Land surveyors and forestry offices need maps of areas too large for a multicopter and too small to charter a crewed aircraft. They need an unmanned, battery-electric fixed-wing survey aircraft that flies programmed lines with a camera looking straight down. Two people carry it in an estate car, rig it with hand tools and fly it from short grass. It flies in dry weather only, but may stand in summer sun between flights.

The usual camera has a body of 100 x 74 x 43 mm, a lens 56 mm across and 38 mm long, and a 1/4-20 socket to ISO 1222 in one long side. It must be possible to read out its data without removing it. Heavier payloads use the same place.

Anyone on the ground must be able to disable the motor by hand from outside, with the flight controls still alive. If the propulsion supply runs flat in the air, the aircraft must stay steerable long enough to come home.

The maker is a small plastic-sheet and woodworking shop. It has no laminating room.

| Item | Target or limit |
|---|---|
| Yearly volume | 150 |
| Wing span | 2.6 m |
| Take-off mass, full payload | 20 kg at most |
| Payload | up to 3 kg |
| Propulsion | 44.4 V nominal, 3 kW |
| Survey speed | about 22 m/s |
| Endurance at that speed | at least 30 min |
| Pull-up | 3.8 g at full mass |
| Touchdown | 1.2 m/s sink, on grass |
| Steering after the main supply is flat | at least 20 min |
| Largest piece when dismantled | 2.0 m long, 0.9 m wide |

## Design

**What the numbers ask for**

I take 17.5 kg as the mass for all loads, which leaves 2.5 kg below the limit. That is 172 N of weight, or 86 N a side. A 3.8 g pull-up puts 3.8 x 86 = 326 N of lift on each wing. For the landing I go past the brief's 1.2 m/s and size for a free fall of 100 mm (1.4 m/s), because grass strips have bumps. With sprung legs I take six times the share of weight, 515 N on each main wheel.

With about 0.85 m² of wing and a maximum lift coefficient of 1.2, the stall comes near 17 m/s. That leaves a fair margin at 22 m/s.

**Where the heavy things go**

A pusher would give the camera clean air. It would also put a 0.9 kg motor behind the wing, and the tail would have to be carried round a 508 mm propeller on booms. I put the motor in the nose with the two flight packs (3.3 kg) just behind it, where they balance the long tail. The camera sits at X 541, measured aft from the propeller stud's tip, and I estimate the centre of gravity at X 564. Going from a 0.5 kg camera to 3 kg of payload then moves the balance by only 2.5 x 23 / 17.5 = 3 mm.

A one-piece wing breaks the 2.0 m limit, so the wing parts at the fuselage. The tailplane spans 780 mm, fits the 0.9 m limit, and stays bonded in.

**Skins without a laminating room**

Glass-epoxy shells would be the natural choice, but the shop cannot lay them up. I vacuum-form ASA sheet over raised tools and trim it on the router. The fuselage is two halves split down the middle, each with its side of the fin. Deck and belly slope 3 degrees so the halves leave the tool.

ASA is soft, so a wide wing panel would ripple in the sun or in a pull-up. Buckling stress goes with (thickness/width)². Panels twice as wide would need skins twice as thick, which adds 1.3 m² x 1.15 mm x 1.07 = 1.6 kg. Twenty spruce stringers of 4 x 6 mm weigh about 0.16 kg and keep the panels ahead of the hinge line under 60 mm wide. I take the stringers.

Inside, laser-cut birch plywood frames, trays and ribs slot together and locate one another. Strips behind the fuselage seam lap the joint and hold the tail formers by small tabs. Wing tips, servo covers, chin grille and window frame have shapes that sheet cannot give, so they are printed in nylon powder.

**Carrying the wing**

The lift acts 522 mm outside the fuselage wall, so the joint carries 326 x 0.522 = 170 N m. A carbon tube of 30 x 26 mm has a section modulus of 1,155 mm³ and sees 147 MPa. An aluminium tube of that size would also hold, but weighs about 390 g against 225 g. The tube slides in a phenolic sleeve. The root rib and a rib 298 mm out share its couple, 170 / 0.298 = 570 N, so that outer rib is 9 mm thick. The root rib has 6 mm and the rest 3 mm.

Beyond the tube, carbon caps of 12 x 2 mm about 44 mm apart carry some 100 N m: 100,000 / 44 / 24 = 95 MPa.

Two 8 mm pins set each wing's angle. A plywood tongue runs into the fuselage, where two M5 screws from above hold the wing on.

**Propeller drive**

A 170 rpm/V outrunner turns a 20 x 10 inch propeller directly, with no gearbox. It gives 0.056 N m/A, so 62 A makes 3.5 N m. At 7,000 rpm the pitch speed is 0.254 x 7,000 / 60 = 30 m/s, enough above the survey speed. I take 110 N of thrust at full power.

The firewall is two 9 mm plywood layers. The rear one is bevelled to the flare of the nose, so thrust wedges it tighter. Two plywood beams tie it back to the battery tray and front frame. Air enters at the chin, passes controller and packs, and leaves through four slots under the wing with about twice the inlet's area.

**Control surfaces**

Five standard servos give 1.4 N m for the length of a manoeuvre and 2.5 N m stalled. I check hinge moments at 30 m/s (551 Pa) with a coefficient of 0.3.

- **Ailerons, ±20 degrees:** they need 551 x 0.716 x 0.0815² x 0.3 = 0.8 N m. At full up, the worst place, the horn's lever shortens to about 26 mm against the arm's 23 mm, which leaves about 1.6 N m.
- **Elevators, ±25 degrees:** each half needs 0.2 N m and has about 1.0 N m at its worst end. Each half has its own servo, so one failure leaves the other half working.
- **Rudder, ±25 degrees:** it needs 0.5 N m and has about 1.4 N m at its worst end. It steers the tail wheel through two springs that limit what the ground can put on the servo to about 0.9 N m.

**Landing on grass**

A belly landing would put the camera window on the ground, so the aircraft gets wheels. The axles sit 265 mm below the shaft. With 80 mm tyres this leaves 305 - 254 = 51 mm under the propeller in level attitude.

The legs are 7 mm spring wire. The wheel stands 125 mm outside the wire's seat, so one bow alone would see 515 x 125 / 33.7 = 1,910 MPa. Such wire yields near 1,400. A second bow behind it, bound and soldered to the first, shares the load, and I estimate 1,260 MPa. Both bows rock in rubber bushes. Clamped hard, they would lose the 116 mm between the bushes as spring length. A 12 mm plywood plate on the belly takes the screws.

The tail wheel hangs on a tapered 7075 leaf of 8 N/mm. A 100 mm fall of the tail gives 260 N and about 440 MPa, against a yield of 500.

**Power and leads**

Two 6S 12 Ah packs in series give 44.4 V. They feed a 100 A fuse, a power module, an arming plug and a 100 A controller. The arming plug is in the starboard wall, 468 mm behind the propeller. Pulling it cuts the motor only.

Servos run on 8.4 V from a regulator, with a separate 2S 3 Ah pack as reserve through ideal diodes. Each servo has its own 5 A fuse. Tail leads run through slots in the formers, and each wing parts at one latched plug. There are no hoses.

**Building and servicing it**

Frames, trays and beams are slotted together, bonded into one fuselage half and closed with the other. Tailplane, control surfaces, undercarriage and equipment follow. The wings slide on, and motor, propeller and arming plug come last.

In the field the packs lift out through the front hatch. The wing screws and plugs lie under the centre cover, and rigging takes only 2.5 and 3 mm hexagon keys. The camera's data socket faces up under that cover, so it is read out in place. The usual camera fits: a screw holds it by its 1/4-20 socket, and its lens ends 4.5 mm above the glass.

**Check against the brief**

- **Volume, 150:** formed, laser-cut and routed parts suit it; not costed.
- **Span:** met, 2,600 mm.
- **Mass:** 16.3 kg estimated, 17.5 taken for the loads, against 20; to be weighed.
- **Payload, 3 kg:** allowed for in the load cases of wing and wheels; the camera plate and its dampers are to be tested with 3 kg. Above the usual camera the four dampers change from 5 to 25 N/mm.
- **44.4 V, 3 kW:** met by rating. 3,000 / 44.4 = 68 A, and the pack and arming connectors take 90 A.
- **Survey speed:** to be tested.
- **Endurance:** I estimate 15 A in the cruise, so 12 x 0.8 / 15 gives 38 min; to be tested.
- **3.8 g:** to be tested. Joiner (147 MPa) and caps (95 MPa) hold by calculation, as such carbon stands some 400; ribs and glue joints must still be calculated and proof-loaded.
- **Touchdown:** to be drop-tested. The wire has only a tenth in hand, and a harder landing bends the bows. Stopping a 100 mm fall at six times the weight takes 50 mm of travel, which leaves 1 mm under a level propeller. Leg stiffness and each bow's share must be worked out, then leg length and wire size corrected.
- **Reserve steering:** I estimate 5 A, so 3 x 0.8 / 5 gives 29 min; to be tested.
- **Largest piece:** met, about 1.77 m long and 0.78 m wide.
- **Motor stop from outside:** met.
- **Summer sun:** open. A 55 mm panel buckles at a strain near 3.6 x (1.15 / 55)² = 0.0016. ASA grows 0.0001 per kelvin, wood and carbon hardly, so ripples start some 16 K above the gluing temperature. Closer stringers or warmer gluing must be worked out, then tested on the first skins.

I accept some weak spots. The cooling openings mean the fuselage is not rain-tight. Deep-drawn corners come out thinner than the 1.5 mm mean wall; this stays open until the thinnest is measured, and may call for thicker sheet. The stringers and seam strips cost mass that a laminate would not need. Taking the camera out means taking off the wings and joiner.

design.py (build123d, millimetres) builds the pieces and their assembly, and ends with product, the parts list, where each made piece names the folder of its shop programs. Its other words: bodies: what moves as one, the first standing still; joins: how the copies of a body hold; joints: a tree, each at 0 in the pose drawn; stops: copies that meet at the end of a range; loops: pins that close a linkage; springs: their two ends; cables: drawn only; order: each copy with the way it comes from, and how far; show: about six seconds of the product at work; stands: false if it is held, hung or bolted down; yearly: how many are made in a year; spec: the ratings, loads, sizes and flows of such a product; drives: what moves each axis; tools: tool points with their payload; balances: it walks, flies, swims or balances. Part 1 of 4:

FILE: design.py
"""Dabai, a 2.6 m fixed-wing survey aircraft, electric version.

The pieces are laid out in the aircraft's own frame: X aft from the tip of the propeller stud, Y to starboard, Z up from the thrust line.
 Pieces cut from sheet lie about their middle plane."""

import functools
import math
from collections import namedtuple

from build123d import *


# ---------------------------------------------------------------- sizes

HULL_WALL, WING_WALL, TAIL_WALL, HATCH_WALL, FLAP_WALL = 1.5, 1.15, 0.9, 1.4, 0.8
GLUE = 0.15  # bond line between a skin and what it covers
BED = 0.12  # bond line under a plate that is routed to the belly
SEAM = 0.08  # half the bond line between two skins
PLAY = 0.1  # round a tab, pin or tube that is bonded in plywood
SLIDE = 0.35  # across a laser-cut hole that a pin or tube slides through
RIB, PLY, STOUT, HEAVY = 3, 4, 6, 9  # birch plywood
CUTTER = 3  # radius that the trimming cutter leaves

# Fuselage lines: knees (x, size, blend), joined by straights
NOSE, HULL_FROM, HULL_TO = 145, 154, 1640
WING_X, ROOT_Y, SIDE_ANGLE = 441, 101, 4
SIDE_TAPER = math.tan(math.radians(SIDE_ANGLE))
WIDEST = 385
SIDE_LINE = [(HULL_FROM, 85, 0), (WIDEST, ROOT_Y + (WING_X - WIDEST) * SIDE_TAPER, 55), (HULL_TO, ROOT_Y - (HULL_TO - WING_X) * SIDE_TAPER, 0)]
DECK_LINE = [(HULL_FROM, 45, 0), (436, 72, 40), (530, 102, 50), (660, 98, 60), (840, 80, 60), (HULL_TO, 68, 0)]
BELLY_Z, SKID_Z = -105, -8  # depth of the fuselage
KEEL_LINE = [(HULL_FROM, -56, 0), (225, BELLY_Z, 40), (700, BELLY_Z, 120), (1480, SKID_Z, 50), (HULL_TO, SKID_Z, 0)]
SHOULDER_LINE = [(HULL_FROM, 14, 0), (700, 14, 120), (HULL_TO, 5, 0)]  # radius of the upper corners
CHINE_LINE = [(HULL_FROM, 24, 0), (700, 24, 120), (HULL_TO, 5, 0)]  # radius of the lower corners
CROWN = math.tan(math.radians(3))  # draft of deck and belly from the seam
STATIONS = [*range(105, 905, 20), *range(905, 1720, 40)]  # they run on past both ends, as the tool does
FIREWALL, FIREWALL_EDGE = 2 * HEAVY, 6  # thickness of its two layers, and radius of the nose
CHIN_INLET = (185, 30, 60)  # x, length, width: cooling air for controller and packs
GRILLE, GRILLE_SLOTS, GRILLE_SLOT = (42, 80, 4), 15, 2
OUTLETS, OUTLET = [(565, z) for z in (-54, -66)], (60, 7.4)  # the cooling air leaves through both walls under the wing
SEAM_STRIP, KEEL_STRIP, DECK_STRIP, STRIP_HOLE = (24, 1.4), (598, 1525), (796, 1310), 5
ANTENNA_AT, ANTENNA_HOLE = (1072, 36), 6.5

# Hatches: (x, half width) at the front and at the rear, then their screws
Hatch = namedtuple("Hatch", "cover opening screws")
FRONT_HATCH = Hatch(((164, 62), (422, 72)), ((194, 56), (398, 64)), ((176, 42), (410, 62)))
CENTRE_HATCH = Hatch(((425, 74), (830, 60)), ((462, 66), (792, 52)), ((436, 62), (808, 50)))
HATCH_CORNER, PAD = 10, 20  # corner radius
PLUG_REACH = (414, 48)  # x and half width to which the front opening runs on between its pads, to reach the packs' plugs

# Frames and trays
NOSE_FORMER_X, FRONT_FRAME_X, MIDDLE_FRAME_X, REAR_FRAME_X = 260, 452, 630, 826
FORMER_XS = (1030, 1230, 1410)
FRAME_RIM, FORMER_RIM, TAB = 20, 12, 40
GUIDE_Z, GUIDE, GUIDE_BAR = 22, (44, 10), 22  # the slot in each former that carries the tail leads
BATTERY_Z, CAMERA_FLOOR_Z, AVIONICS_Z = -52, -78, -30  # upper faces
BATTERY_TRAY_FROM, TRAY_WIDTH, GEAR_PLATE_WIDTH, GEAR_PLATE = 185, 140, 138, 12
WING_PLATE_FOOT, WING_PLATE_ENDS, WING_PLATE_TOP, WING_PLATE_KNEES = 14, 58, 78, (525, 640)
BEAM_NOSE, BEAM_DEPTH, BEAM_KNEE, BEAM_TENONS = 64, 24, 310, (30, 12)  # heights at the firewall and behind the knee; front and rear tenon
BEAM_Y, BEAM_WINDOW = TRAY_WIDTH / 2 + PLAY + STOUT / 2, ((212, -18), 56, 32)
TAIL_PLATE, TAIL_BLOCK = (1530, 1633), 18  # from x, to x; thickness
TAIL_DOUBLER = (0, 61)  # lower and upper edge

# Aerofoils are NACA four-digit sections, given at the inside of the skin; upto is the part of the chord that is fixed
Foil = namedtuple("Foil", "nose chord thick camber upto")
Panel = namedtuple("Panel", "root tip span")
Flap = namedtuple("Flap", "length root tip wedge hinges ribs horn")  # a control surface: chords, slope of its faces, places along it
FOIL_STEPS = 16

# Wing
SPAN, ROOT_CHORD, TIP_CHORD, SWEEP, TIP_WIDTH = 2600, 395, 270, 66, 38
WING_Z, INCIDENCE, DIHEDRAL, THICKNESS, CAMBER = 45, 2, 1, 0.13, 0.02
PANEL_SPAN, ROOT_REACH, ROOT_GAP = SPAN / 2 - ROOT_Y - TIP_WIDTH, 32, 0.9
TIP_ROWS = [(12, 1, 218, 31), (24, 4, 158, 24), (32, 10, 118, 16), (TIP_WIDTH, 26, 78, 4)]  # y, from x, to x, thickness
TIP_SPIGOT, TIP_WALL = 12, 1.6
ROOT_FILLET = (26, 20, 2)  # span, length, thickness
SPAR_AT, CAP, TENON = 0.33, (12, 2), 24
RIB_YS, RIB_PLIES = (150, 298, 425, 540, 700, 865, 1027), (RIB, HEAVY, *[RIB] * 5)  # the heavy rib takes the end of the joiner
RIB_WINDOWS, RIB_WINDOW = (0.1, 0.4, 0.54), 0.55  # places in chords, and diameter in depths
STRINGER, STRINGER_FROM, STRINGER_TO = (4, 6), 3, 1147  # spruce; they part the skins ahead of the hinge line into strips under 60 wide, which stay flat in the sun and in a pull-up
STRINGERS = {  # from y, to y, and (place in chords, skin) of each; two lower ones stop at the servo bay
    "Stringer": (STRINGER_FROM, STRINGER_TO, ((0.17, -1), (0.17, 1), (0.47, 1), (0.61, 1))),
    "Inner stringer": (STRINGER_FROM, 440, ((0.47, -1), (0.61, -1))),
    "Outer stringer": (530, STRINGER_TO, ((0.47, -1), (0.61, -1))),
    "Root stringer": (STRINGER_FROM, 293, ((0.76, -1), (0.76, 1))),
}
NOSE_STRIP, EDGE_STRIP, EDGE_INSET = 10, (0.5, 1.5), 2  # depth behind a leading edge; half thicknesses in a trailing edge, and how far it stops short
WING_WEDGE, WING_EDGES = 0.155, {"Root edge strip": (-24, 324), "Tip edge strip": (1027, 132)}  # slope of the trailing edge; from y, and length
JOINER, JOINER_BORE, JOINER_LENGTH, JOINER_AT = 30, 26, 820, (106, 9)
SLEEVE, SLEEVE_FROM, SLEEVE_LENGTH, JOINER_END_PLAY = 33, 95, 322, 0.5
WING_PIN, WING_PIN_LENGTH, WING_PINS, WING_LEAD = 8, 20, (40, 280), 213  # from the leading edge
TONGUE_X, TONGUE_Z, TONGUE, TONGUE_HEAD, TONGUE_TIP = 602, 45, 40, (48, 10), 43  # each wing's tongue is screwed down on a ledge under the centre cover
WING_BOLTS, LEDGE_TENON, LEAD_IN = [(TONGUE_X + x, 52) for x in (-10, 10)], 20, 0.6
LEAD_HOLE = 20  # passes the wing's plug
HINGE_AT, AILERON_FROM, AILERON_TO, AILERON_GAP = 0.75, 305, 1021, 2
COVER_AT, COVER_Y, COVER, COVER_OPENING, COVER_SCREWS, COVER_WALL = 0.52, 485, (86, 86), (62, 62), (74, 74), 2
COVER_SERVO_Y, COVER_POST = 6, 8
PITOT_AT, PITOT_Y = 0.4, 365

# Tail
TAIL_X, TAIL_Z, TAIL_SPAN, TAIL_SWEEP, TAIL_CENTRE, ELEVATOR_X = 1494, 35, 780, 31, 35, 1628
ELEVATOR_FROM = 42
TAIL_RIB_YS, TAIL_TUBE, TAIL_TUBE_X = (160, 300, TAIL_SPAN / 2 - SEAM), 10, 66  # the ribs outside the fuselage
FIN_X, FIN_Z, FIN_TIP_X, FIN_TOP, FIN_RIB_Z, RUDDER_FOOT = 1320, 72, 1545, 250, 160, 4
HINGE_GAP, FLAP_NOSE, FLAP_SPAR, FLAP_BEVEL = 1, (0.5, 1), 32, 0.6  # bevelled hinge spars
HINGE_HOLE, HINGE_LENGTH, HINGE_BLOCK, HINGE_BARBS = 4.5, 22, (15, 18, 11), (8, 11, 14, 17)  # pinned hinge points
ELEVATOR = Flap(TAIL_SPAN / 2 - ELEVATOR_FROM, 62, 62, 0.1, (35, 174, 313), (RIB / 2, 174 + 20, TAIL_SPAN / 2 - ELEVATOR_FROM - RIB / 2), 14)
RUDDER = Flap(FIN_TOP - RUDDER_FOOT, 125, 105, 0.07, (45, 130, 215), (110, FIN_TOP - RUDDER_FOOT - RIB / 2), 16)
RUDDER_FOOT_RIB, STEERING_BAR, STEERING_BAR_X, STEERING_SCREWS = 12, (9, 3), 13, (38, 50)

AILERON_THROW, ELEVATOR_THROW, RUDDER_THROW = 20, 25, 25
AILERON_ANGLES, ELEVATOR_ANGLES = (-12, 0), (0, 25)  # starboard, port
SERVO, SERVO_DEPTH, SERVO_LUG = (40, 20, 37), 27, 2.5  # standard servo case
SERVO_HOLES, SERVO_POCKET, SERVO_SHAFT_X = (48, 10), (41, 20.5), 10  # standard servo mounting
SERVO_RELIEF, SERVO_RELIEF_Z, LEAD_NOTCH, LEAD_NOTCH_X = (4, 2), -23, 4.5, -21.3  # where its lead leaves, and the notch that passes it
ARM, ARM_FACE, SERVO_PLATE = 25, 18.5, (60, 34)
ELEVATOR_SERVO, RUDDER_SERVO = (1461, TAIL_Z), (1280, 25)
HORN_X, HORN_POST, HORN_FLAT, HORN_EYE, HORN_LENGTH, HORN_THREAD = 20, 9, 3, 24, 28, 12
HORN_FOOT, HORN_CONE, HORN_WASHER = (20, 3), 8, 1.5  # the foot spreads a stalled servo's force over the spruce
HORN_SEAT = HORN_FOOT[0] + 4 * PLAY
BALL, BALL_TOP, BALL_FOOT, SOCKET_LENGTH, ROD_END, ROD_BARE = 7, 2.8, 6, 20, 10, 16  # M3 ball link
ROD_SLEEVE = (3.1, 5)

# Propeller drive
MOTOR, BELL_X, CAN_X, FOOT_X, MOUNT_X = 63, 56, 66, 127, 137
MOTOR_SHAFT, FOOT_CIRCLE, BELL_CIRCLE = 10, 44, 26  # faces of a 63-size outrunner
MOUNT_CIRCLE, MOUNT_ARM, MOUNT_HUB, MOUNT_BORE = 84, 14, 58, 18  # cross mount
ADAPTER, ADAPTER_X, ADAPTER_FLANGE, STUD, STUD_THREAD, SHAFT_STUB = 40, 36, 8, 10, 18, 4
PROPELLER, PROPELLER_PITCH, PROPELLER_HUB, PROPELLER_X = 508, 254, 42, 18
BLADE_ROWS = [(14, 24, 11), (45, 32, 10), (90, 41, 7), (140, 41, 5), (190, 34, 3.6), (230, 23, 2.4), (PROPELLER / 2, 10, 1.2)]  # radius, chord, thickness
PROP_WASHER = (36, 4)
PHASE_SLOT, PHASE_Z, PHASE_YS, BULLET = (34, 11), -38, (-10, 0, 10), (8, 32)  # the slot passes the bullet plugs in their sleeves

# Undercarriage
WIRE, WIRE_BEND, BEARER_XS, BOW_Y, KNEE_Y, AXLE_END = 7, 14, (282, 421), 114, 152, 206
WHEEL_X, WHEEL_Y, WHEEL_Z, WHEEL, WHEEL_WIDTH = 290, 183, -265, 80, 26
HUB, HUB_FLANGE, HUB_WIDTH, HUB_RIM, HUB_BORE = 38, 43, 24, 2, 10.5
TYRE_WALL, TYRE_BEAD = 4, 6
BEARING, BEARING_PRESS = (6, 13, 5), 0.01  # 686, in an N7 seat
JOURNAL, JOURNAL_LEAD = BEARING[0] - 0.01, 0.4  # ground to g6, with a lead-in
BRACE_LAP = (52, 16)  # the rear bow lies along the front leg between these distances from its knee
BEARER, BEARER_DEPTH, BEARER_RELIEF = (208, 20), 15, 20
BEARER_GROOVE, BEARER_SLOT_Y = WIRE + 1, 76  # the bow bends freely in its groove, which is cut right through at the ends
STRAP, STRAP_Y, STRAP_HOLES = (36, 14, 3), 58, 22
GEAR_BUSH, GEAR_BUSH_GRIP, GEAR_BUSH_SEAT = (12, 14), 0.8, (15.5, 12.4, 2.5)  # each bow rocks in two rubber bushes, which the straps squeeze
Collar = namedtuple("Collar", "bore outside length nose thread")
MAIN_COLLAR, TAIL_COLLAR = Collar(BEARING[0], 14, 8, 8, 4), Collar(5, 12, 6, 8, 3)
TAIL_WIRE, TAIL_BEND, FORK_X, FORK_KNEE, FORK_SIDE, FORK_FLAT = 5, 10, 1705, -62, 25, 0.4
TAIL_WHEEL_X, TAIL_WHEEL_Z, TAIL_WHEEL, TAIL_WHEEL_WIDTH = 1735, -78, 38, 12
LEAF_WIDTH, LEAF_PAD, LEAF_THICK, LEAF_TIP, LEAF_CORNER = 20, (1530, 1575), (7, 5.4, 3.2), (1684, -26), 3  # the tail bracket is a tapered leaf spring
BRACKET_XS, BRACKET_HOLE, BOSS_TOP, BOSS_FOOT = (1540, 1566), 11, -33, -44  # its screws, their holes in the belly, and its boss
BUSH, BUSH_LENGTH, BUSH_FLANGE = 8, 14, (12, 1.5)
TILLER_HUB, TILLER_END, TILLER, STEERING_ARM, STEERING_EYE, STEERING_LOCK = 16, 8, 6, 20, 3, 30  # the lock in degrees each way
SPRING, SPRING_WIRE, SPRING_COILS, SPRING_FREE = 9, 1.2, 27, 48

# Equipment
PACK, PACK_X, PACK_STRAPS, PACK_STRAP = (190, 52, 76), 296, (232, 350), (20, 1.5)
PACK_STOP, PACK_ROOM = (80, 12), 1.5
PACK_LOOP = (70, 16, 20)  # length, width, height
RADIO_PACK, RADIO_PACK_X = (34, 105, 20), 424
CONTROLLER, CONTROLLER_SCREWS = (76, 38, 22), (88, 24)
CAMERA_X, CAMERA, LENS, CAMERA_WINDOW = 541, (100, 74, 43), (56, 38), 90
CAMERA_PLATE, CAMERA_FLANGE, TRIPOD_Z, DAMPERS, DAMPER = (138, 2), (50, 36), 22, (120, 46), (15, 15)
TRIPOD_THREAD, TRIPOD_PITCH, TRIPOD_SOCKET, TRIPOD_STUD = 6.35, 1.27, 5.5, 4.5  # 1/4-20 to ISO 1222: the socket's depth, and how far the screw stands out
CAMERA_SCREW = CAMERA_PLATE[1] + TRIPOD_STUD
GLASS, GLASS_Z, WINDOW_FLANGE, WINDOW_LIP, WINDOW_SEAT = (80, 2), -103.5, (110, 2), 2, 3  # its upper face; the lip stands under the belly
BOARD_X, BOARD, BOARD_HOLES, SPACER = 678, (78, 84, 1.6), (70, 76), 8
SUPPLY_PLUGS, CAMERA_PLUG, SERVO_PLUG_X, SERVO_PLUG_PITCH, AUTOPILOT_PLUG_X = ((-33, 21), (-33, -21)), (-14, -36), 16, 11, 33  # on the board
SERVO_PLUGS = ("port aileron", "controller", "port elevator", "starboard elevator", "rudder", "starboard aileron")
AUTOPILOT_X, AUTOPILOT, AUTOPILOT_PAD = 742, (44, 82, 16), 3
GPS_X, GPS, GPS_MAST = 795, (46, 13), 70
RADIO_AT, RADIO = (795, 46), (42, 24, 11)
Socket = namedtuple("Socket", "body screws")
XT90, XT60, SOCKET_FLANGE, SOCKET_DEPTH, PLUG_LENGTH, PLUG_GRIP = Socket((22, 11), 32), Socket((16, 8.5), 25), 2.5, 18, 14, 0.04  # panel sockets
ARMING_AT = (495, -25)
PANEL_FOOT, PANEL_SOCKETS = 0, [(XT90, (46, 40)), (XT90, (-46, 40)), (XT60, (0, 40))]  # the front frame's upper part is the power panel
FUSE_AT, FUSE_HOLDER, FUSE_SCREWS, FUSE_STUDS = (0, 16), (50, 20, 16), 60, 30  # for a MIDI fuse
MODULE_AT, MODULE, MODULE_SCREWS = (565, -20), (70, 47, 16), 78  # the power module, inside the starboard wall
WING_SOCKET, WING_SOCKETS, MIDDLE_LINTEL = Socket((14, 9), 24), [(20, 60), (-20, 60)], 28  # on the middle frame, just under the centre cover

# Fasteners
CLEARANCE = {2.2: 2.5, 2.9: 3.2, 3: 3.4, 4: 4.5, 5: 5.5, 6: 6.6}
PILOT = {2.2: 1.6, 2.9: 2.1}
PITCH = {3: 0.5, 4: 0.7, 5: 0.8, 6: 1, 10: 1.5}
T_NUT, T_NUT_BARREL, T_NUT_FLANGE = {4: (5.5, 15), 5: (6.5, 17)}, 5.5, 1  # barrel and flange across

# ---------------------------------------------------------------- lines and surfaces

AFT, STARBOARD, UP = Vector(1, 0, 0), Vector(0, 1, 0), Vector(0, 0, 1)
STAND = Plane(origin=(0, 0, 0), x_dir=(0, 0, 1), z_dir=(0, -1, 0)).location
RISING = (Align.CENTER, Align.CENTER, Align.MIN)
HANGING = (Align.CENTER, Align.CENTER, Align.MAX)


def spot(place, *point):
    return (place * Pos(*point)).position


def frame(origin, x_dir, z_dir):
    """A place whose x is x_dir, squared up to z_dir."""
    x_dir, z_dir = Vector(x_dir), Vector(z_dir).normalized()
    return Plane(origin, x_dir - z_dir * x_dir.dot(z_dir), z_dir).location


def mirrored(place, flat=False, about=STARBOARD):
    """The mirror place of a piece that is symmetric about its own XZ plane, or its XY plane if flat."""
    plane = Plane(place)
    origin, x_dir, z_dir = (v - about * 2 * v.dot(about) for v in (plane.origin, plane.x_dir, plane.z_dir))
    return Plane(origin, x_dir, -z_dir if flat else z_dir).location


def both(*places, flat=False):
    """The starboard places, then the port ones."""
    return [*places, *(mirrored(place, flat) for place in places)]


def grid(across_x, across_y):
    return [(i * across_x / 2, j * across_y / 2) for i in (-1, 1) for j in (-1, 1)]


def square(circle):
    """Four holes on a circle, at 45 degrees."""
    return grid(circle / math.sqrt(2), circle / math.sqrt(2))


def pierce(plane, start, way):
    """Where a line meets a plane."""
    return start + way * ((plane.origin - start).dot(plane.z_dir) / way.dot(plane.z_dir))


def local(plane, point):
    point = plane.to_local_coords(point)
    return point.X, point.Y


def faired(line, x):
    """The size that a fuselage line has at x."""
    slope = (line[1][1] - line[0][1]) / (line[1][0] - line[0][0])
    size = line[0][1] + slope * (x - line[0][0])
    for (knee, here, blend), (end, there, _) in zip(line[1:], line[2:]):
        turn, past = (there - here) / (end - knee) - slope, x - knee
        size += turn * (max(past, 0) if abs(past) > blend else (past + blend) ** 2 / (4 * blend))
        slope += turn
    return size


def rise(line, x):
    return faired(line, x + 0.5) - faired(line, x - 0.5)


def inset_line(line, x, inset):
    return faired(line, x) + inset * math.hypot(1, rise(line, x))


def station(x, inset=0):
    """Half width, keel, deck and the two corner radii of the fuselage."""
    return (inset_line(SIDE_LINE, x, -inset), inset_line(KEEL_LINE, x, inset), inset_line(DECK_LINE, x, -inset),
            faired(CHINE_LINE, x) - inset, faired(SHOULDER_LINE, x) - inset)


def inside(x, thickness, inset=HULL_WALL + GLUE):
    """The largest station that a square-edged frame at x can have."""
    faces = zip(station(x - thickness / 2, inset), station(x + thickness / 2, inset))
    return [pick(pair) for pick, pair in zip((min, max, min, max, max), faces)]


def hull_outline(sizes, seam=None, plane=Plane.XY):
    """The whole outline of a station, or its starboard half from y = seam."""
    half, keel, deck, chine, shoulder = sizes
    start = seam or 0
    with BuildSketch(plane) as outline:
        Polygon((start, keel + start * CROWN), (half, keel + half * CROWN), (half, deck - half * CROWN), (start, deck - start * CROWN), align=None)
        low, high = outline.vertices().group_by(Axis.X)[-1].sort_by(Axis.Y)
        fillet(low, chine)
        fillet(outline.vertices().sort_by_distance(high)[0], shoulder)
        if seam is None:
            mirror(about=Plane.YZ)
    return outline.sketch


def on_deck(x, y):
    """A place on the outside of the deck, with z outward."""
    slope = rise(DECK_LINE, x)
    return frame((x, y, faired(DECK_LINE, x) - abs(y) * CROWN), AFT, (-slope, math.copysign(CROWN, y), 1))


def on_side(x, z):
    """A place on the outside of the starboard wall, with z outward and y down."""
    return frame((x, faired(SIDE_LINE, x), z), AFT, (SIDE_TAPER, 1, 0))


def along_side(offset):
    """A plane parallel to the starboard wall, with x aft and y up."""
    return Plane(on_side(WING_X, 0) * Pos(0, 0, offset) * Rot(180, 0, 0))


def wall_point(x, offset):
    """The plan of a point that lies offset outside the starboard wall."""
    return x, pierce(along_side(offset), Vector(x, 0, 0), STARBOARD).Y


def through_wall(plane, x, z):
    """Where a line along y meets a plate that lies parallel to the wall."""
    return local(plane, pierce(plane, Vector(x, 0, z), STARBOARD))


def fullness(root_u):
    """Half the thickness of a NACA section, in thicknesses, at the square root of the chord fraction."""
    u = root_u ** 2
    return 5 * (0.2969 * root_u - 0.126 * u - 0.3516 * u ** 2 + 0.2843 * u ** 3 - 0.1036 * u ** 4)


def mould_point(panel, t, y, side):
    """A point inside the upper (1) or lower (-1) skin; t runs from 0 at the nose to 1 at the rear edge."""
    ends = []
    for foil, end in ((panel.root, 0), (panel.tip, panel.span)):
        u = foil.upto * t * t
        ends.append(Vector(foil.nose + u * foil.chord, end, 4 * foil.camber * u * (1 - u) + side * (SEAM + foil.thick * fullness(t * math.sqrt(foil.upto)))))
    return ends[0] + (ends[1] - ends[0]) * (y / panel.span)


def outward(panel, t, y, side):
    chordwise = mould_point(panel, t + 1e-4, y, side) - mould_point(panel, t - 1e-4, y, side)
    spanwise = mould_point(panel, t, y + 1, side) - mould_point(panel, t, y, side)
    return chordwise.cross(spanwise).normalized() * side


def skin_point(panel, t, y, side, offset):
    """The point of the section at y that lies offset outside the inside of the skin."""
    normal = outward(panel, t, y, side)
    return mould_point(panel, t, y, side) + Vector(normal.X, 0, normal.Z) * (offset / (normal.X ** 2 + normal.Z ** 2))


def skin_points(panel, y, side, offset=0, start=0, end=1):
    return [skin_point(panel, start + (end - start) * k / FOIL_STEPS, y, side, offset) for k in range(FOIL_STEPS + 1)]


def curve(points):
    return Edge.make_spline(points, parameters=list(range(len(points))))


def closed(*runs):
    """A face from curves and corner points, joined by straight lines."""
    edges = []
    for run, after in zip(runs, (*runs[1:], runs[0])):
        tail, head = (run @ 1 if isinstance(run, Edge) else run), (after @ 0 if isinstance(after, Edge) else after)
        edges += [run] if isinstance(run, Edge) else []
        edges += [Edge.make_line(tail, head)] if (head - tail).length > 1e-4 else []
    return Face(Wire(edges))


def skin_section(panel, y, side, wall):
    """The section of one skin; at a trailing edge it turns down to the seam."""
    inner, outer = skin_points(panel, y, side), skin_points(panel, y, side, wall)
    edge = inner[-1]
    if panel.root.upto < 1:
        return closed(curve([*outer[:-1], Vector(edge.X, y, outer[-1].Z)]), curve(inner[::-1]))
    bulge = edge + (outer[-1] - edge + AFT * wall).normalized() * wall
    return closed(curve(outer), Edge.make_three_point_arc(outer[-1], bulge, edge + AFT * wall), curve(inner[::-1]))


def whole_section(panel, y, offset, start=0, end=1):
    upper, lower = (skin_points(panel, y, side, offset, start, end) for side in (1, -1))
    return closed(curve(upper), curve(lower[::-1]))


def half_section(panel, y, side, offset, floor, end=1):
    """All that lies between one face of a section and the height floor."""
    points = skin_points(panel, y, side, offset, 0, end)
    nose, rear = points[0], Vector(mould_point(panel, end, y, side).X, y, points[-1].Z)
    below = [Vector(nose.X - abs(floor) * 0.1, y, floor)] if abs(floor - nose.Z) > 1e-4 else []
    return closed(curve([*points[:-1], rear]), Vector(rear.X + (abs(floor) * 0.1 if panel.root.upto == 1 else 0), y, floor), *below)


def rib_points(panel, plane, side, start, end):
    """Points of one face of a rib in its plane, a bond line inside the skin."""
    rulings = zip(skin_points(panel, 0, side, -GLUE, start, end), skin_points(panel, panel.span, side, -GLUE, start, end))
    return [Vector(local(plane, pierce(plane, root, tip - root))) for root, tip in rulings]


def rib_outline(panel, plane, start, end):
    return closed(curve(rib_points(panel, plane, -1, start, end)), curve(rib_points(panel, plane, 1, start, end)[::-1]))


def across(y):
    """The plane of a rib: x aft, y up."""
    return Plane((0, y, 0), AFT, -STARBOARD)


def wing_foil(nose, chord):
    return Foil(nose + WING_WALL, chord - 2 * WING_WALL, THICKNESS * chord, CAMBER * chord, 1)


def tail_foil(nose, hinge, flap_chord, wedge):
    """A symmetric section that ends ahead of the hinge, as thick as the control surface behind it."""
    chord = hinge + flap_chord - nose
    upto = (hinge - HINGE_GAP - nose) / chord
    return Foil(nose, chord, flap_chord * wedge / fullness(math.sqrt(upto)), 0, upto)


def flap_chord(flap, y):
    return flap.root + (flap.tip - flap.root) * y / flap.length


def flap_half(flap, x, y):
    """Half the thickness of a control surface inside its skins."""
    return (flap_chord(flap, y) - x) * flap.wedge


def flap_shoulder(flap, y):
    """Where the bevelled nose ends and the skin begins."""
    return FLAP_NOSE[0] + FLAP_BEVEL * flap_half(flap, 0, y)


def horn_seat(flap):
    """Height of the spot faces for the horn, in half millimetres."""
    return math.floor(2 * (flap_half(flap, HORN_X + HORN_SEAT / 2, flap.horn) - 0.2)) / 2


def mean_point(u, y):
    """A point of the wing's camber line."""
    return (mould_point(WING, math.sqrt(u), y, 1) + mould_point(WING, math.sqrt(u), y, -1)) / 2


def wing_depth(u, y):
    return (mould_point(WING, math.sqrt(u), y, 1) - mould_point(WING, math.sqrt(u), y, -1)).Z


def under_wing(u, y):
    """A place on the outside of the lower skin, with z inward."""
    return frame(skin_point(WING, math.sqrt(u), y, -1, WING_WALL), AFT, -outward(WING, math.sqrt(u), y, -1))


WING = Panel(wing_foil(0, ROOT_CHORD), wing_foil(SWEEP, TIP_CHORD), PANEL_SPAN)
PANEL = Pos(WING_X, ROOT_Y, WING_Z) * Rot(DIHEDRAL, 0, 0) * Rot(0, INCIDENCE, 0)
TAILPLANE = Panel(*(tail_foil(nose + TAIL_WALL, ELEVATOR_X - TAIL_X, ELEVATOR.root, ELEVATOR.wedge) for nose in (0, TAIL_SWEEP)), TAIL_SPAN / 2 - TAIL_CENTRE)
TAIL = Pos(TAIL_X, 0, TAIL_Z)
FIN = Panel(tail_foil(FIN_X, HULL_TO + HINGE_GAP, flap_chord(RUDDER, FIN_Z - RUDDER_FOOT), RUDDER.wedge),
            tail_foil(FIN_TIP_X, HULL_TO + HINGE_GAP, RUDDER.tip, RUDDER.wedge), FIN_TOP - FIN_Z)
UPRIGHT = Pos(0, 0, FIN_Z) * Rot(90, 0, 0)  # the fin's frame: its lower face is the starboard one

HINGE_ENDS = [mean_point(HINGE_AT, y) for y in (AILERON_FROM, AILERON_TO)]
HINGE_LINE = (HINGE_ENDS[1] - HINGE_ENDS[0]).normalized()
AILERON_NORMAL = (mean_point(1, AILERON_FROM) - HINGE_ENDS[0]).cross(HINGE_LINE)
AILERON_HINGE = frame(HINGE_ENDS[0], HINGE_LINE.cross(AILERON_NORMAL), AILERON_NORMAL)
AILERON_LENGTH = AILERON_TO - AILERON_FROM
AILERON = Flap(AILERON_LENGTH, *(round((mean_point(1, y) - mean_point(HINGE_AT, y)).length + WING_WALL) for y in (AILERON_FROM, AILERON_TO)),
               0.135, (40, 252, 464, 676), (RIB / 2, AILERON_LENGTH / 2, AILERON_LENGTH - RIB / 2), 202)
ELEVATOR_HINGE = Pos(ELEVATOR_X, ELEVATOR_FROM, TAIL_Z)
RUDDER_HINGE = Pos(HULL_TO + HINGE_GAP, 0, RUDDER_FOOT) * Rot(90, 0, 0)

SPAR_LINE = mean_point(SPAR_AT, PANEL_SPAN) - mean_point(SPAR_AT, 0)
SPAR_WAY = Vector(SPAR_LINE.X, SPAR_LINE.Y, 0).normalized()
SPAR_PLANE = Plane((mean_point(SPAR_AT, 0).X, 0, 0), SPAR_WAY, SPAR_WAY.cross(UP))
SPAR_FROM, SPAR_TO = -2, PANEL_SPAN - TIP_SPIGOT - 1
CAP_GAP = 0.25  # between the middle of a flat cap and the sloping skin
COVER_PLACE = under_wing(COVER_AT, COVER_Y)
ROOT_RIB_PLANE = along_side(SEAM + STOUT / 2)
WING_PLATE_PLANE = along_side(-HULL_WALL - GLUE - STOUT / 2)
TAIL_DOUBLER_PLANE = along_side(-HULL_WALL - SEAM - STOUT / 2)
TAIL_ROOT_PLANE = along_side(-(HULL_WALL + STOUT) / 2)
JOINER_POINT = spot(PANEL, JOINER_AT[0], 0, JOINER_AT[1])
Nose = namedtuple("Nose", "panel start length")  # the strip behind a leading edge
WING_NOSE, TAIL_NOSE, FIN_NOSE = Nose(WING, 8, 1140), Nose(TAILPLANE, 2, 350), Nose(FIN, 10, 262)


def in_panel(plane):
    return Plane(PANEL.inverse() * plane.location)


def root_point(x):
    """A point on the camber line where the wing meets the fuselage wall."""
    return pierce(along_side(0), spot(PANEL, x, 0, mean_point(x / ROOT_CHORD, 0).Z), STARBOARD)


def cap_point(y, side, depth):
    """A point on the spar's line, depth inside the outer face of its cap."""
    return mould_point(WING, math.sqrt(SPAR_AT), y, side) - UP * side * (CAP_GAP + depth)


def stringer_place(u, side, y):
    """x runs along the stringer, and z from its glued face into the wing."""
    t = math.sqrt(u)
    return frame(skin_point(WING, t, y, side, -PLAY), mould_point(WING, t, PANEL_SPAN, side) - mould_point(WING, t, 0, side), -outward(WING, t, PANEL_SPAN / 2, side))


def along_edge(root, tip, aft=AFT):
    """A place on an edge, with y along it and x aft."""
    normal = aft.cross(tip - root)
    return frame(root, (tip - root).cross(normal), normal)


def nose_place(nose):
    return along_edge(*(mould_point(nose.panel, 0, y, 1) - UP * SEAM for y in (nose.start, nose.panel.span)))


def ahead_of_rib(nose, y):
    """A cutter for what the nose strip takes from a rib whose outer face lies at y."""
    back = Plane(nose_place(nose) * Pos(NOSE_STRIP + PLAY / 2, 0, 0) * Rot(0, 90, 0))
    return Pos(pierce(back, Vector(0, y, 0), AFT).X, 0) * Rectangle(60, 60, align=(Align.MAX, Align.CENTER), mode=Mode.PRIVATE)


def hatch_screws(hatch):
    return [on_deck(x, y) for x, y in hatch.screws]


def hatch_outline(ends):
    (front, narrow), (rear, wide) = ends
    with BuildSketch() as outline:
        Polygon((front, -narrow), (rear, -wide), (rear, wide), (front, narrow), align=None)
        fillet(outline.vertices(), HATCH_CORNER)
    return outline.sketch


def belly_vee(side):
    """A cutter for all that lies above (1) or below (-1) a vee like the belly's, with its ridge on the x axis."""
    half = SIDE_LINE[1][1]
    with BuildPart() as vee:
        with BuildSketch(Plane.YZ):
            Polygon((-half, half * CROWN), (0, 0), (half, half * CROWN), (half, side * 40), (-half, side * 40), align=None)
        extrude(amount=2 * HULL_TO, both=True)
    return vee.part


def bore(place, diameter, depth=8):
    """A cutter for a hole through a wall."""
    return Solid.make_cylinder(diameter / 2, 2 * depth, Plane(place).offset(-depth))


def turned(*profile):
    """A solid of revolution about Z, through (radius, z) corners."""
    with BuildPart() as body:
        with BuildSketch(Plane.XZ):
            Polygon(*profile, align=None)
        revolve(axis=Axis.Z)
    return body.part


def drilled(diameter, depth):
    """A cutter for a blind hole down from z = 0, with the drill's point."""
    return turned((0, 0), (diameter / 2, 0), (diameter / 2, -depth), (0, -depth - 0.3 * diameter))


# ---------------------------------------------------------------- fuselage

GEAR_SCREWS = [(x + dx * STRAP_HOLES / 2, STRAP_Y) for x in BEARER_XS for dx in (-1, 1)]


def hull_solid(inset, seam):
    return Solid.make_loft([hull_outline(station(x, inset), seam, Plane.YZ.offset(x)).face().outer_wire() for x in STATIONS])


def fin_solid(offset, seam, past):
    sections = [half_section(FIN, y, -1, offset, -seam, 1 + past / 200) for y in (-12, FIN.span + past)]
    return Solid.make_loft([section.moved(UPRIGHT).outer_wire() for section in sections], ruled=True)


@functools.cache
def bare_half():
    """The starboard half with its side of the fin, as it leaves the tool."""
    with BuildPart() as half:
        add(hull_solid(0, SEAM))
        add(fin_solid(HULL_WALL, SEAM, past=1))
        with Locations((HULL_FROM + GLUE, 0, FIN_TOP)):
            Box(HULL_TO - HULL_FROM - GLUE, 400, 400, align=(Align.MIN, Align.CENTER, Align.MAX), mode=Mode.INTERSECT)
        add(hull_solid(HULL_WALL, -2), mode=Mode.SUBTRACT)
        add(fin_solid(0, -3, past=2), mode=Mode.SUBTRACT)
    return half.part


def tail_root_outline(flatten):
    """The opening for the tailplane; flatten gives the place in the sketch of an x and a z."""
    upper, lower = ([(TAIL_X + p.X, TAIL_Z + p.Z) for p in skin_points(TAILPLANE, 0, side, TAIL_WALL + GLUE)] for side in (1, -1))
    with BuildSketch() as outline:
        with BuildLine():
            Spline(*[flatten(*point) for point in (*upper[:0:-1], (upper[0][0], TAIL_Z), *lower[1:])])
            Polyline(*[flatten(*point) for point in (lower[-1], (ELEVATOR_X + 1, lower[-1][1]), (ELEVATOR_X + 1, upper[-1][1]), upper[-1])])
        make_face()
    return outline.sketch


def servo_pocket():
    """With a notch at the front for the servo's lead."""
    with BuildSketch() as pocket:
        RectangleRounded(*SERVO_POCKET, 1.5)
        with Locations((LEAD_NOTCH_X, 0)):
            Circle(LEAD_NOTCH / 2)
    return pocket.sketch


def side_openings(hand):
    """Openings in the wall, seen from the side; hand is 1 for starboard and -1 for port."""
    with BuildSketch() as openings:
        add(tail_root_outline(lambda x, z: (x, z)))
        with Locations((JOINER_POINT.X, JOINER_POINT.Z)):
            Circle(JOINER / 2 + 2 * SLIDE)
        with Locations((root_point(WING_LEAD).X, root_point(WING_LEAD).Z)):
            Circle(LEAD_HOLE / 2)
        with Locations((TONGUE_X, TONGUE_Z)):
            RectangleRounded(TONGUE + 2, STOUT + 1.4, 1.5)
        with Locations(*OUTLETS):
            SlotOverall(*OUTLET)
        with Locations(ELEVATOR_SERVO, *([RUDDER_SERVO] if hand > 0 else [])):
            add(servo_pocket())
        if hand > 0:
            with Locations(ARMING_AT):
                RectangleRounded(XT90.body[0] + 0.6, XT90.body[1] + 0.4, 1.5)
    return openings.sketch


def deck_openings():
    with BuildSketch() as openings:
        for hatch in (FRONT_HATCH, CENTRE_HATCH):
            add(hatch_outline(hatch.opening))
        with Locations((PLUG_REACH[0], 0)):
            RectangleRounded(6 * HATCH_CORNER, 2 * PLUG_REACH[1], HATCH_CORNER, align=(Align.MAX, Align.CENTER))
    return openings.sketch


def belly_openings():
    with BuildSketch() as openings:
        with Locations(Location((CAMERA_X, 0), -90)):
            Circle(CAMERA_WINDOW / 2)
        with Locations((CHIN_INLET[0], 0)):
            RectangleRounded(*CHIN_INLET[1:], HATCH_CORNER)
        with Locations(*[Location((x, 0), -90) for x in BRACKET_XS]):
            Circle(BRACKET_HOLE / 2)
    return openings.sketch


def hull_holes(hand):
    """The drilled holes of one half, as on the starboard side: (place with z outward, diameter)."""
    servos = [on_side(*ELEVATOR_SERVO), *([on_side(*RUDDER_SERVO)] if hand > 0 else [])]
    holes = [(place, CLEARANCE[4]) for hatch in (FRONT_HATCH, CENTRE_HATCH) for place in hatch_screws(hatch)]
    holes += [(frame((x, y, BELLY_Z + y * CROWN), AFT, -UP), CLEARANCE[5]) for x, y in GEAR_SCREWS]
    holes += [(frame(root_point(x), AFT, STARBOARD), WING_PIN + 1) for x in WING_PINS]
    holes += [(servo * Pos(x, y), CLEARANCE[2.2]) for servo in servos for x, y in grid(*SERVO_HOLES)]
    if hand > 0:
        holes += [(on_deck(*ANTENNA_AT), ANTENNA_HOLE)]
        holes += [(on_side(*ARMING_AT) * Pos(x * XT90.screws / 2, 0), CLEARANCE[3]) for x in (-1, 1)]
        holes += [(on_side(*MODULE_AT) * Pos(x * MODULE_SCREWS / 2, 0), CLEARANCE[3]) for x in (-1, 1)]
    return holes


def make_fuselage_half(hand):
    with BuildPart() as half:
        add(bare_half())
        extrude(deck_openings(), amount=150, mode=Mode.SUBTRACT)
        extrude(belly_openings(), amount=-150, mode=Mode.SUBTRACT)
        extrude(Plane.XZ * side_openings(hand), amount=150, dir=STARBOARD, mode=Mode.SUBTRACT)
        add([bore(place, diameter, 4) for place, diameter in hull_holes(hand)], mode=Mode.SUBTRACT)
        if hand < 0:
            mirror(about=Plane.XZ, mode=Mode.REPLACE)
    return half.part


def band(line, ends, half, low, high):
    """A layer along deck or keel, between two heights outside its skin."""
    out, sections = 1 if line == DECK_LINE else -1, []
    for x in [x for x in STATIONS if ends[0] - 60 < x < ends[1] + 60]:
        under, over = sorted(inset_line(line, x, out * height) for height in (low, high))
        drop = out * half * CROWN
        corners = [(-half, under - drop), (0, under), (half, under - drop), (half, over - drop), (0, over), (-half, over - drop)]
        sections.append(Wire.make_polygon([(x, y, z) for y, z in corners]))
    return Solid.make_loft(sections)


def deck_band(hatch, low, high):
    return band(DECK_LINE, [x for x, _ in hatch.cover], max(width for _, width in hatch.cover) + 10, low, high)


def make_hatch(hatch):
    with BuildPart() as lid:
        add(deck_band(hatch, PLAY, PLAY + HATCH_WALL))
        extrude(hatch_outline(hatch.cover), amount=150, mode=Mode.INTERSECT)
        add([bore(place, CLEARANCE[4], 4) for place in both(*hatch_screws(hatch))], mode=Mode.SUBTRACT)
    return lid.part


def make_hatch_pad():
    """Holds the captive nut of a hatch screw"""
    with BuildPart() as pad:
        with BuildSketch():
            RectangleRounded(PAD, PAD, 3)
            Circle(T_NUT[4][0] / 2, mode=Mode.SUBTRACT)
        extrude(amount=STOUT / 2, both=True)
    return pad.part


LINING = HULL_WALL + GLUE  # how far inside the skin a lining lies


def strip_holes(ends):
    return [(x, 0) for x in (REAR_FRAME_X, *FORMER_XS) if ends[0] < x < ends[1]]


def make_seam_strip(line, ends):
    """Laps the seam of the fuselage halves, and locates the formers by their tabs"""
    width, wall = SEAM_STRIP
    with BuildPart() as strip:
        add(band(line, ends, width, -LINING - wall, -LINING))
        with BuildSketch(Plane.XY.offset(-150)):
            with Locations((sum(ends) / 2, 0)):
                Rectangle(ends[1] - ends[0], width)
            with Locations(*strip_holes(ends)):
                Circle(STRIP_HOLE / 2, mode=Mode.SUBTRACT)
        extrude(amount=300, mode=Mode.INTERSECT)
    return strip.part


def make_chin_grille():
    """Keeps stones and grass out of the inlet, and laps the seam as far as the nose former"""
    (x, length, width), rear = CHIN_INLET, NOSE_FORMER_X - PLY
    with BuildPart() as grille:
        add(band(KEEL_LINE, (x - length, rear), GRILLE[1], -LINING - GRILLE[2], -LINING))
        with BuildSketch(Plane.XY.offset(-150)):
            with Locations((x, 0)):
                RectangleRounded(*GRILLE[:2], 4)
                Rectangle(rear - x, SEAM_STRIP[0], align=(Align.MIN, Align.CENTER))
                with GridLocations(0, width / GRILLE_SLOTS, 1, GRILLE_SLOTS):
                    Rectangle(length, GRILLE_SLOT, mode=Mode.SUBTRACT)
        extrude(amount=150, mode=Mode.INTERSECT)
    return grille.part


def make_window_frame():
    """Holds the camera's glass in the belly, inside a lip against spray; z = 0 is the ridge of the belly's inside"""
    (flange, thick), seat, lip = WINDOW_FLANGE, GLASS_Z - BELLY_Z - LINING, -LINING - WINDOW_LIP
    with BuildPart() as ring:
        with BuildSketch():
            Circle(flange / 2)
            Rectangle(CAMERA_X - FRONT_FRAME_X - STOUT, SEAM_STRIP[0], align=(Align.MAX, Align.CENTER))
        extrude(amount=thick + flange / 2 * CROWN)
        add(belly_vee(-1), mode=Mode.SUBTRACT)
        add(turned((0, lip), (CAMERA_WINDOW / 2 - 1, lip), (CAMERA_WINDOW / 2 - GLUE, lip + 1), (CAMERA_WINDOW / 2 - GLUE, thick + 1), (0, thick + 1)))
        add(bore(Location(), GLASS[0] - 2 * WINDOW_SEAT, 20), mode=Mode.SUBTRACT)
        with Locations((0, 0, seat)):
            Cylinder(GLASS[0] / 2 + 2 * PLAY, 10, align=HANGING, mode=Mode.SUBTRACT)
    return ring.part


def make_glass():
    with BuildPart() as glass:
        Cylinder(GLASS[0] / 2, GLASS[1], align=RISING)
    return glass.part


def phase_slot():
    with BuildSketch() as slot, Locations((0, PHASE_Z)):
        SlotOverall(*PHASE_SLOT)
    return slot.sketch


def make_firewall():
    """The rounded nose, bonded to its back plate and over the edges of the skins; z runs aft from the front face."""
    with BuildPart() as wall:
        extrude(hull_outline(station(HULL_FROM)), amount=HEAVY, dir=UP)
        fillet(wall.faces().sort_by(Axis.Z)[0].edges(), FIREWALL_EDGE)
        extrude(phase_slot(), amount=HEAVY, dir=UP, mode=Mode.SUBTRACT)
        add([bore(Pos(*point), CLEARANCE[5], HEAVY + 1) for point in square(MOUNT_CIRCLE)], mode=Mode.SUBTRACT)
    return wall.part


def back_plate_slots():
    """The slot for the phase leads, and a mortise for each motor beam."""
    with BuildSketch() as slots:
        add(phase_slot())
        with Locations((BEAM_Y, 0), (-BEAM_Y, 0)):
            SlotCenterToCenter(BEAM_TENONS[0], STOUT + 2 * PLAY, rotation=90)
    return slots.sketch


def make_back_plate():
    """Bevelled to the flare of the nose, so that thrust wedges it in; it carries the motor's nuts and the controller"""
    with BuildPart() as plate:
        loft([hull_outline(station(HULL_FROM + z, LINING), plane=Plane.XY.offset(z)) for z in (0, HEAVY)], ruled=True)
        extrude(back_plate_slots(), amount=HEAVY, dir=UP, mode=Mode.SUBTRACT)
        add([bore(Pos(*point), T_NUT[5][0], HEAVY + 1) for point in square(MOUNT_CIRCLE)], mode=Mode.SUBTRACT)
        add([bore(Pos(*point), PILOT[2.9], HEAVY + 1) for point in grid(*CONTROLLER_SCREWS)], mode=Mode.SUBTRACT)
    return plate.part


BEAM_FOOT = BATTERY_Z - PLY


def make_motor_beam():
    """Ties the firewall to battery tray, nose former and front frame"""
    front, rear, top = NOSE + FIREWALL, FRONT_FRAME_X - STOUT / 2, BEAM_FOOT + BEAM_DEPTH
    with BuildPart() as beam:
        with BuildSketch():
            Polygon((front, -BEAM_NOSE / 2), (BATTERY_TRAY_FROM, BEAM_FOOT), (rear, BEAM_FOOT), (rear, top), (BEAM_KNEE, top), (front, BEAM_NOSE / 2), align=None)
            with Locations((front, 0)):
                Rectangle(HEAVY - PLAY, BEAM_TENONS[0], align=(Align.MAX, Align.CENTER))
            with Locations((rear, BEAM_FOOT)):
                Rectangle(STOUT, BEAM_TENONS[1], align=Align.MIN)
            with Locations(BEAM_WINDOW[0]):
                SlotOverall(*BEAM_WINDOW[1:], rotation=-15, mode=Mode.SUBTRACT)
        extrude(amount=STOUT / 2, both=True)
    return beam.part


def strip_notch(x, thickness, out):
    """What the keel strip (-1) or the deck strip (1) takes from a frame; a thin frame keeps a tab for the strip's hole."""
    _, keel, deck, _, _ = inside(x, thickness, LINING + SEAM_STRIP[1] + PLAY / 2)
    half, floor = SEAM_STRIP[0] / 2 + PLAY, deck if out > 0 else keel
    with BuildSketch() as notch:
        Polygon(*[(y, floor - out * abs(y) * CROWN) for y in (-half, 0, half)], (half, floor + out * 5), (-half, floor + out * 5), align=None)
        if thickness < STRIP_HOLE:
            Rectangle(math.sqrt(STRIP_HOLE ** 2 - thickness ** 2) - 2 * PLAY, 300, mode=Mode.SUBTRACT)
    return notch.sketch


def bulkhead(x, thickness, rim, sill=None, trays=(), lintel=None):
    """A frame's outline with its window, and a slot for the tab of each tray (upper face, thickness)."""
    half, keel, deck, _, _ = sizes = inside(x, thickness)
    low, high = keel + rim if sill is None else sill, deck - rim if lintel is None else lintel
    with BuildSketch() as outline:
        add(hull_outline(sizes))
        with Locations((0, (low + high) / 2)):
            RectangleRounded(2 * (half - rim), high - low, rim, mode=Mode.SUBTRACT)
        for top, tray in trays:
            with Locations((0, top - tray / 2)):
                Rectangle(TAB + 2 * PLAY, tray + 3 * PLAY, mode=Mode.SUBTRACT)
        for (front, rear), out in ((KEEL_STRIP, -1), (DECK_STRIP, 1)):
            if front < x < rear:
                add(strip_notch(x, thickness, out), mode=Mode.SUBTRACT)
    return outline.sketch


def make_nose_former():
    """Carries the front of the battery tray"""
    with BuildPart() as former:
        with BuildSketch():
            add(hull_outline(inside(NOSE_FORMER_X, PLY)))
            with Locations((0, BATTERY_Z - PLY)):
                Rectangle(300, 300, align=(Align.CENTER, Align.MIN), mode=Mode.SUBTRACT)
            with Locations((0, (BATTERY_Z - PLY + BELLY_Z) / 2 + 2)):
                SlotOverall(TRAY_WIDTH - 2 * FRAME_RIM, FRAME_RIM, mode=Mode.SUBTRACT)
        extrude(amount=PLY / 2, both=True)
    return former.part


def either_side(at, pitch):
    return [(at[0] + hand * pitch / 2, at[1]) for hand in (1, -1)]


SOCKET_HOLES = [hole for socket, at in PANEL_SOCKETS for hole in either_side(at, socket.screws)]
FUSE_HOLES = either_side(FUSE_AT, FUSE_SCREWS)
WING_SOCKET_HOLES = [hole for at in WING_SOCKETS for hole in either_side(at, WING_SOCKET.screws)]
LEDGE_Z, LEDGE_TENON_Y = TONGUE_Z - STOUT / 2 - PLAY / 2 - HEAVY / 2, TONGUE_TIP + LEDGE_TENON


def make_front_frame():
    """Carries the packs' sockets and the main fuse, above a window for leads and cooling air"""
    with BuildPart() as bay:
        with BuildSketch():
            add(bulkhead(FRONT_FRAME_X, STOUT, FRAME_RIM, BATTERY_Z + 10, [(BATTERY_Z, PLY), (CAMERA_FLOOR_Z, STOUT)], PANEL_FOOT))
            for socket, at in PANEL_SOCKETS:
                with Locations(at):
                    Rectangle(*(size + SLIDE for size in socket.body), mode=Mode.SUBTRACT)
            with Locations(*SOCKET_HOLES, *FUSE_HOLES):
                Circle(CLEARANCE[3] / 2, mode=Mode.SUBTRACT)
            with Locations(*either_side((0, BEAM_FOOT + BEAM_TENONS[1] / 2), 2 * BEAM_Y)):
                Rectangle(STOUT + 3 * PLAY, BEAM_TENONS[1] + 2 * PLAY, mode=Mode.SUBTRACT)
        extrude(amount=STOUT / 2, both=True)
    return bay.part


def make_middle_frame():
    """Notched for the wing plates; its upper part carries the wing ledges and the wings' sockets"""
    notch = inside(MIDDLE_FRAME_X, STOUT)[0] - STOUT - PLAY
    with BuildPart() as bay:
        with BuildSketch():
            add(bulkhead(MIDDLE_FRAME_X, STOUT, FRAME_RIM, AVIONICS_Z + 10, [(CAMERA_FLOOR_Z, STOUT), (AVIONICS_Z, PLY)], MIDDLE_LINTEL))
            with Locations(*[(hand * (notch + STOUT), (WING_PLATE_FOOT + WING_PLATE_TOP) / 2) for hand in (1, -1)]):
                Rectangle(2 * STOUT, WING_PLATE_TOP - WING_PLATE_FOOT + 2 * PLAY, mode=Mode.SUBTRACT)
            with Locations(*either_side((0, LEDGE_Z), 2 * LEDGE_TENON_Y)):
                Rectangle(LEDGE_TENON + 2 * PLAY, HEAVY + 3 * PLAY, mode=Mode.SUBTRACT)
            with Locations(*WING_SOCKETS):
                Rectangle(*(size + SLIDE for size in WING_SOCKET.body), mode=Mode.SUBTRACT)
            with Locations(*WING_SOCKET_HOLES):
                Circle(CLEARANCE[3] / 2, mode=Mode.SUBTRACT)
        extrude(amount=STOUT / 2, both=True)
    return bay.part

def make_rear_frame():
    """Ring frame at the wing's trailing edge"""
    with BuildPart() as bay:
        extrude(bulkhead(REAR_FRAME_X, PLY, FRAME_RIM, AVIONICS_Z + 10, [(AVIONICS_Z, PLY)]), amount=PLY / 2, both=True)
    return bay.part


def make_former(number):
    """Keeps the tail boom in shape and carries its leads"""
    x = FORMER_XS[number - 1]
    with BuildPart() as former:
        with BuildSketch():
            add(bulkhead(x, RIB, FORMER_RIM))
            with Locations((0, GUIDE_Z)):
                Rectangle(2 * inside(x, RIB)[0] - FORMER_RIM, GUIDE_BAR)
                SlotOverall(*GUIDE, mode=Mode.SUBTRACT)
        extrude(amount=RIB / 2, both=True)
    return former.part


def tray(front, rear, halves, tabs):
    """A tray between two frame faces, with a tab of the given length at each end."""
    with BuildSketch() as outline:
        Polygon((front, -halves[0]), (rear, -halves[1]), (rear, halves[1]), (front, halves[0]), align=None)
        with Locations(((front - tabs[0] + rear + tabs[1]) / 2, 0)):
            Rectangle(rear - front + sum(tabs), TAB)
    return outline.sketch


STRAP_SLOT_Y = PACK[1] + PACK_STRAP[1] / 2
PACK_STOPS = either_side((PACK_X, 0), PACK[0] + 2 * PACK_ROOM + STOUT)


def make_battery_tray():
    """Carries the packs under their straps"""
    with BuildPart() as plate:
        with BuildSketch():
            add(tray(BATTERY_TRAY_FROM, FRONT_FRAME_X - STOUT / 2, (TRAY_WIDTH / 2,) * 2, (0, STOUT)))
            with Locations(*[(x, hand * STRAP_SLOT_Y) for x in PACK_STRAPS for hand in (1, -1)]):
                SlotOverall(PACK_STRAP[0] + 6, PLY, mode=Mode.SUBTRACT)
            with Locations(*either_side((RADIO_PACK_X, 0), RADIO_PACK[0] + PACK_STRAP[1])):
                SlotOverall(PACK_STRAP[0] + 6, PLY, rotation=90, mode=Mode.SUBTRACT)
            with Locations(*PACK_STOPS):
                Rectangle(STOUT + 2 * PLAY, TAB + 2 * PLAY, mode=Mode.SUBTRACT)
            with Locations((PACK_X + 8, 0)):
                RectangleRounded(56, 70, 12, mode=Mode.SUBTRACT)
        extrude(amount=PLY / 2, both=True)
    return plate.part


def make_pack_stop():
    """Tenoned through the tray; the flight packs lie between two of these"""
    with BuildPart() as stop:
        with BuildSketch() as outline:
            Rectangle(*PACK_STOP, align=(Align.CENTER, Align.MIN))
            fillet(outline.vertices().group_by(Axis.Y)[-1], 4)
            Rectangle(TAB, PLY, align=(Align.CENTER, Align.MAX))
        extrude(amount=STOUT / 2, both=True)
    return stop.part


def gear_plate_outline():
    with BuildSketch() as outline:
        add(tray(NOSE_FORMER_X + PLY / 2 + PLAY, FRONT_FRAME_X - STOUT / 2 - PLAY, (GEAR_PLATE_WIDTH / 2,) * 2, (0, 0)))
        with Locations((sum(BEARER_XS) / 2, 0)):
            RectangleRounded(96, 84, 16, mode=Mode.SUBTRACT)
    return outline.sketch


def make_gear_plate():
    """Takes the landing loads from the bearers, and lies solid on the belly"""
    with BuildPart() as plate:
        extrude(gear_plate_outline(), amount=GEAR_PLATE, dir=UP)
        add(belly_vee(-1), mode=Mode.SUBTRACT)
        add([bore(Pos(x, hand * y), T_NUT[5][0], GEAR_PLATE) for x, y in GEAR_SCREWS for hand in (1, -1)], mode=Mode.SUBTRACT)
    return plate.part


def make_camera_floor():
    """Carries the camera's four dampers"""
    with BuildPart() as plate:
        with BuildSketch():
            add(tray(FRONT_FRAME_X + STOUT / 2, MIDDLE_FRAME_X - STOUT / 2, (CAMERA_WINDOW / 2 + FRAME_RIM,) * 2, (STOUT, STOUT)))
            with Locations((CAMERA_X, 0)):
                Circle(CAMERA_WINDOW / 2, mode=Mode.SUBTRACT)
                with Locations(*grid(*DAMPERS)):
                    Circle(T_NUT[4][0] / 2, mode=Mode.SUBTRACT)
        extrude(amount=STOUT / 2, both=True)
    return plate.part


BOARD_SCREWS = [(BOARD_X + x, y) for x, y in grid(*BOARD_HOLES)]


def make_avionics_tray():
    """Carries board, autopilot and radios"""
    ends = MIDDLE_FRAME_X + STOUT / 2, REAR_FRAME_X - PLY / 2
    with BuildPart() as plate:
        with BuildSketch():
            add(tray(*ends, [inside(x, 0)[0] for x in ends], (STOUT, PLY)))
            with Locations(*BOARD_SCREWS):
                Circle(PLY / 2, mode=Mode.SUBTRACT)
        extrude(amount=PLY / 2, both=True)
    return plate.part


def root_holes(plane, thickness, joiner, pin, tongue_play):
    """The holes that wing plate and root rib share; joiner, pins and tongue pass them at a slant."""
    slant = thickness * SIDE_TAPER + PLAY
    with BuildSketch() as holes:
        with Locations(local(plane, pierce(plane, JOINER_POINT, STARBOARD))):
            SlotOverall(joiner + slant, joiner)
        with Locations(*[local(plane, pierce(plane, root_point(x), STARBOARD)) for x in WING_PINS]):
            SlotOverall(pin + slant, pin)
        with Locations(through_wall(plane, TONGUE_X, TONGUE_Z)):
            Rectangle(TONGUE + slant + tongue_play, STOUT + tongue_play)
        with Locations(local(plane, pierce(plane, root_point(WING_LEAD), STARBOARD))):
            Circle(LEAD_HOLE / 2)
    return holes.sketch


def make_wing_plate():
    """Doubles the wall where joiner, pins and tongue pass"""
    front, rear = FRONT_FRAME_X + STOUT / 2 + 0.3, REAR_FRAME_X - PLY / 2 - 0.3
    corners = [(front, WING_PLATE_FOOT), (rear, WING_PLATE_FOOT), (rear, WING_PLATE_ENDS), *((x, WING_PLATE_TOP) for x in WING_PLATE_KNEES[::-1]), (front, WING_PLATE_ENDS)]
    with BuildPart() as plate:
        with BuildSketch():
            Polygon(*[through_wall(WING_PLATE_PLANE, x, z) for x, z in corners], align=None)
            add(root_holes(WING_PLATE_PLANE, STOUT, JOINER + SLIDE, WING_PIN + SLIDE, 2 * SLIDE), mode=Mode.SUBTRACT)
            with Locations(through_wall(WING_PLATE_PLANE, TONGUE_X, LEDGE_Z)):
                Rectangle(LEDGE_TENON + STOUT * SIDE_TAPER + 3 * PLAY, HEAVY + 2 * PLAY, mode=Mode.SUBTRACT)
        extrude(amount=STOUT / 2, both=True)
    return plate.part


def make_wing_ledge():
    """Tenoned into wing plate and middle frame; it holds the captive nuts for a wing's tongue"""
    front, rear, plate = TONGUE_X - TONGUE_HEAD[0] / 2, MIDDLE_FRAME_X - STOUT / 2, -LINING - STOUT - PLAY / 2
    with BuildPart() as ledge:
        with BuildSketch():
            Polygon((front, TONGUE_TIP), (rear, TONGUE_TIP), wall_point(rear, plate), wall_point(front, plate), align=None)
            with Locations(wall_point(TONGUE_X, plate)):
                Rectangle(LEDGE_TENON, 2 * STOUT - 2)
            with Locations((rear, LEDGE_TENON_Y)):
                Rectangle(2 * STOUT, LEDGE_TENON)
            with Locations(*WING_BOLTS):
                Circle(T_NUT[5][0] / 2, mode=Mode.SUBTRACT)
        extrude(amount=HEAVY / 2, both=True)
    return ledge.part


def servo_seat():
    with BuildSketch() as seat:
        add(servo_pocket())
        with Locations(*grid(*SERVO_HOLES)):
            Circle(PILOT[2.2] / 2)
    return seat.sketch


def make_servo_plate():
    """Takes the screws of the rudder servo"""
    with BuildPart() as plate:
        with BuildSketch():
            RectangleRounded(*SERVO_PLATE, 4)
            add(servo_seat(), mode=Mode.SUBTRACT)
        extrude(amount=STOUT / 2, both=True)
    return plate.part


def make_tail_doubler():
    """Seats the tailplane and an elevator servo, and ties them to the last former, the tail plate and the fin post"""
    plane, ends = TAIL_DOUBLER_PLANE, (FORMER_XS[-1] + RIB / 2 + 0.3, HULL_TO - STOUT - 0.3)
    with BuildPart() as doubler:
        with BuildSketch():
            Polygon(*[through_wall(plane, ends[i], TAIL_DOUBLER[j]) for i, j in ((0, 0), (1, 0), (1, 1), (0, 1))], align=None)
            add(tail_root_outline(functools.partial(through_wall, plane.offset(-STOUT / 2))), mode=Mode.SUBTRACT)
            with Locations(local(plane, on_side(*ELEVATOR_SERVO).position)):
                add(servo_seat(), mode=Mode.SUBTRACT)
        extrude(amount=STOUT / 2, both=True)
    return doubler.part


def tail_plate_outline():
    front, rear = (wall_point(x, -HULL_WALL - SEAM - STOUT - PLAY) for x in TAIL_PLATE)
    with BuildSketch() as outline:
        Polygon((front[0], -front[1]), (rear[0], -rear[1]), rear, front, align=None)
    return outline.sketch
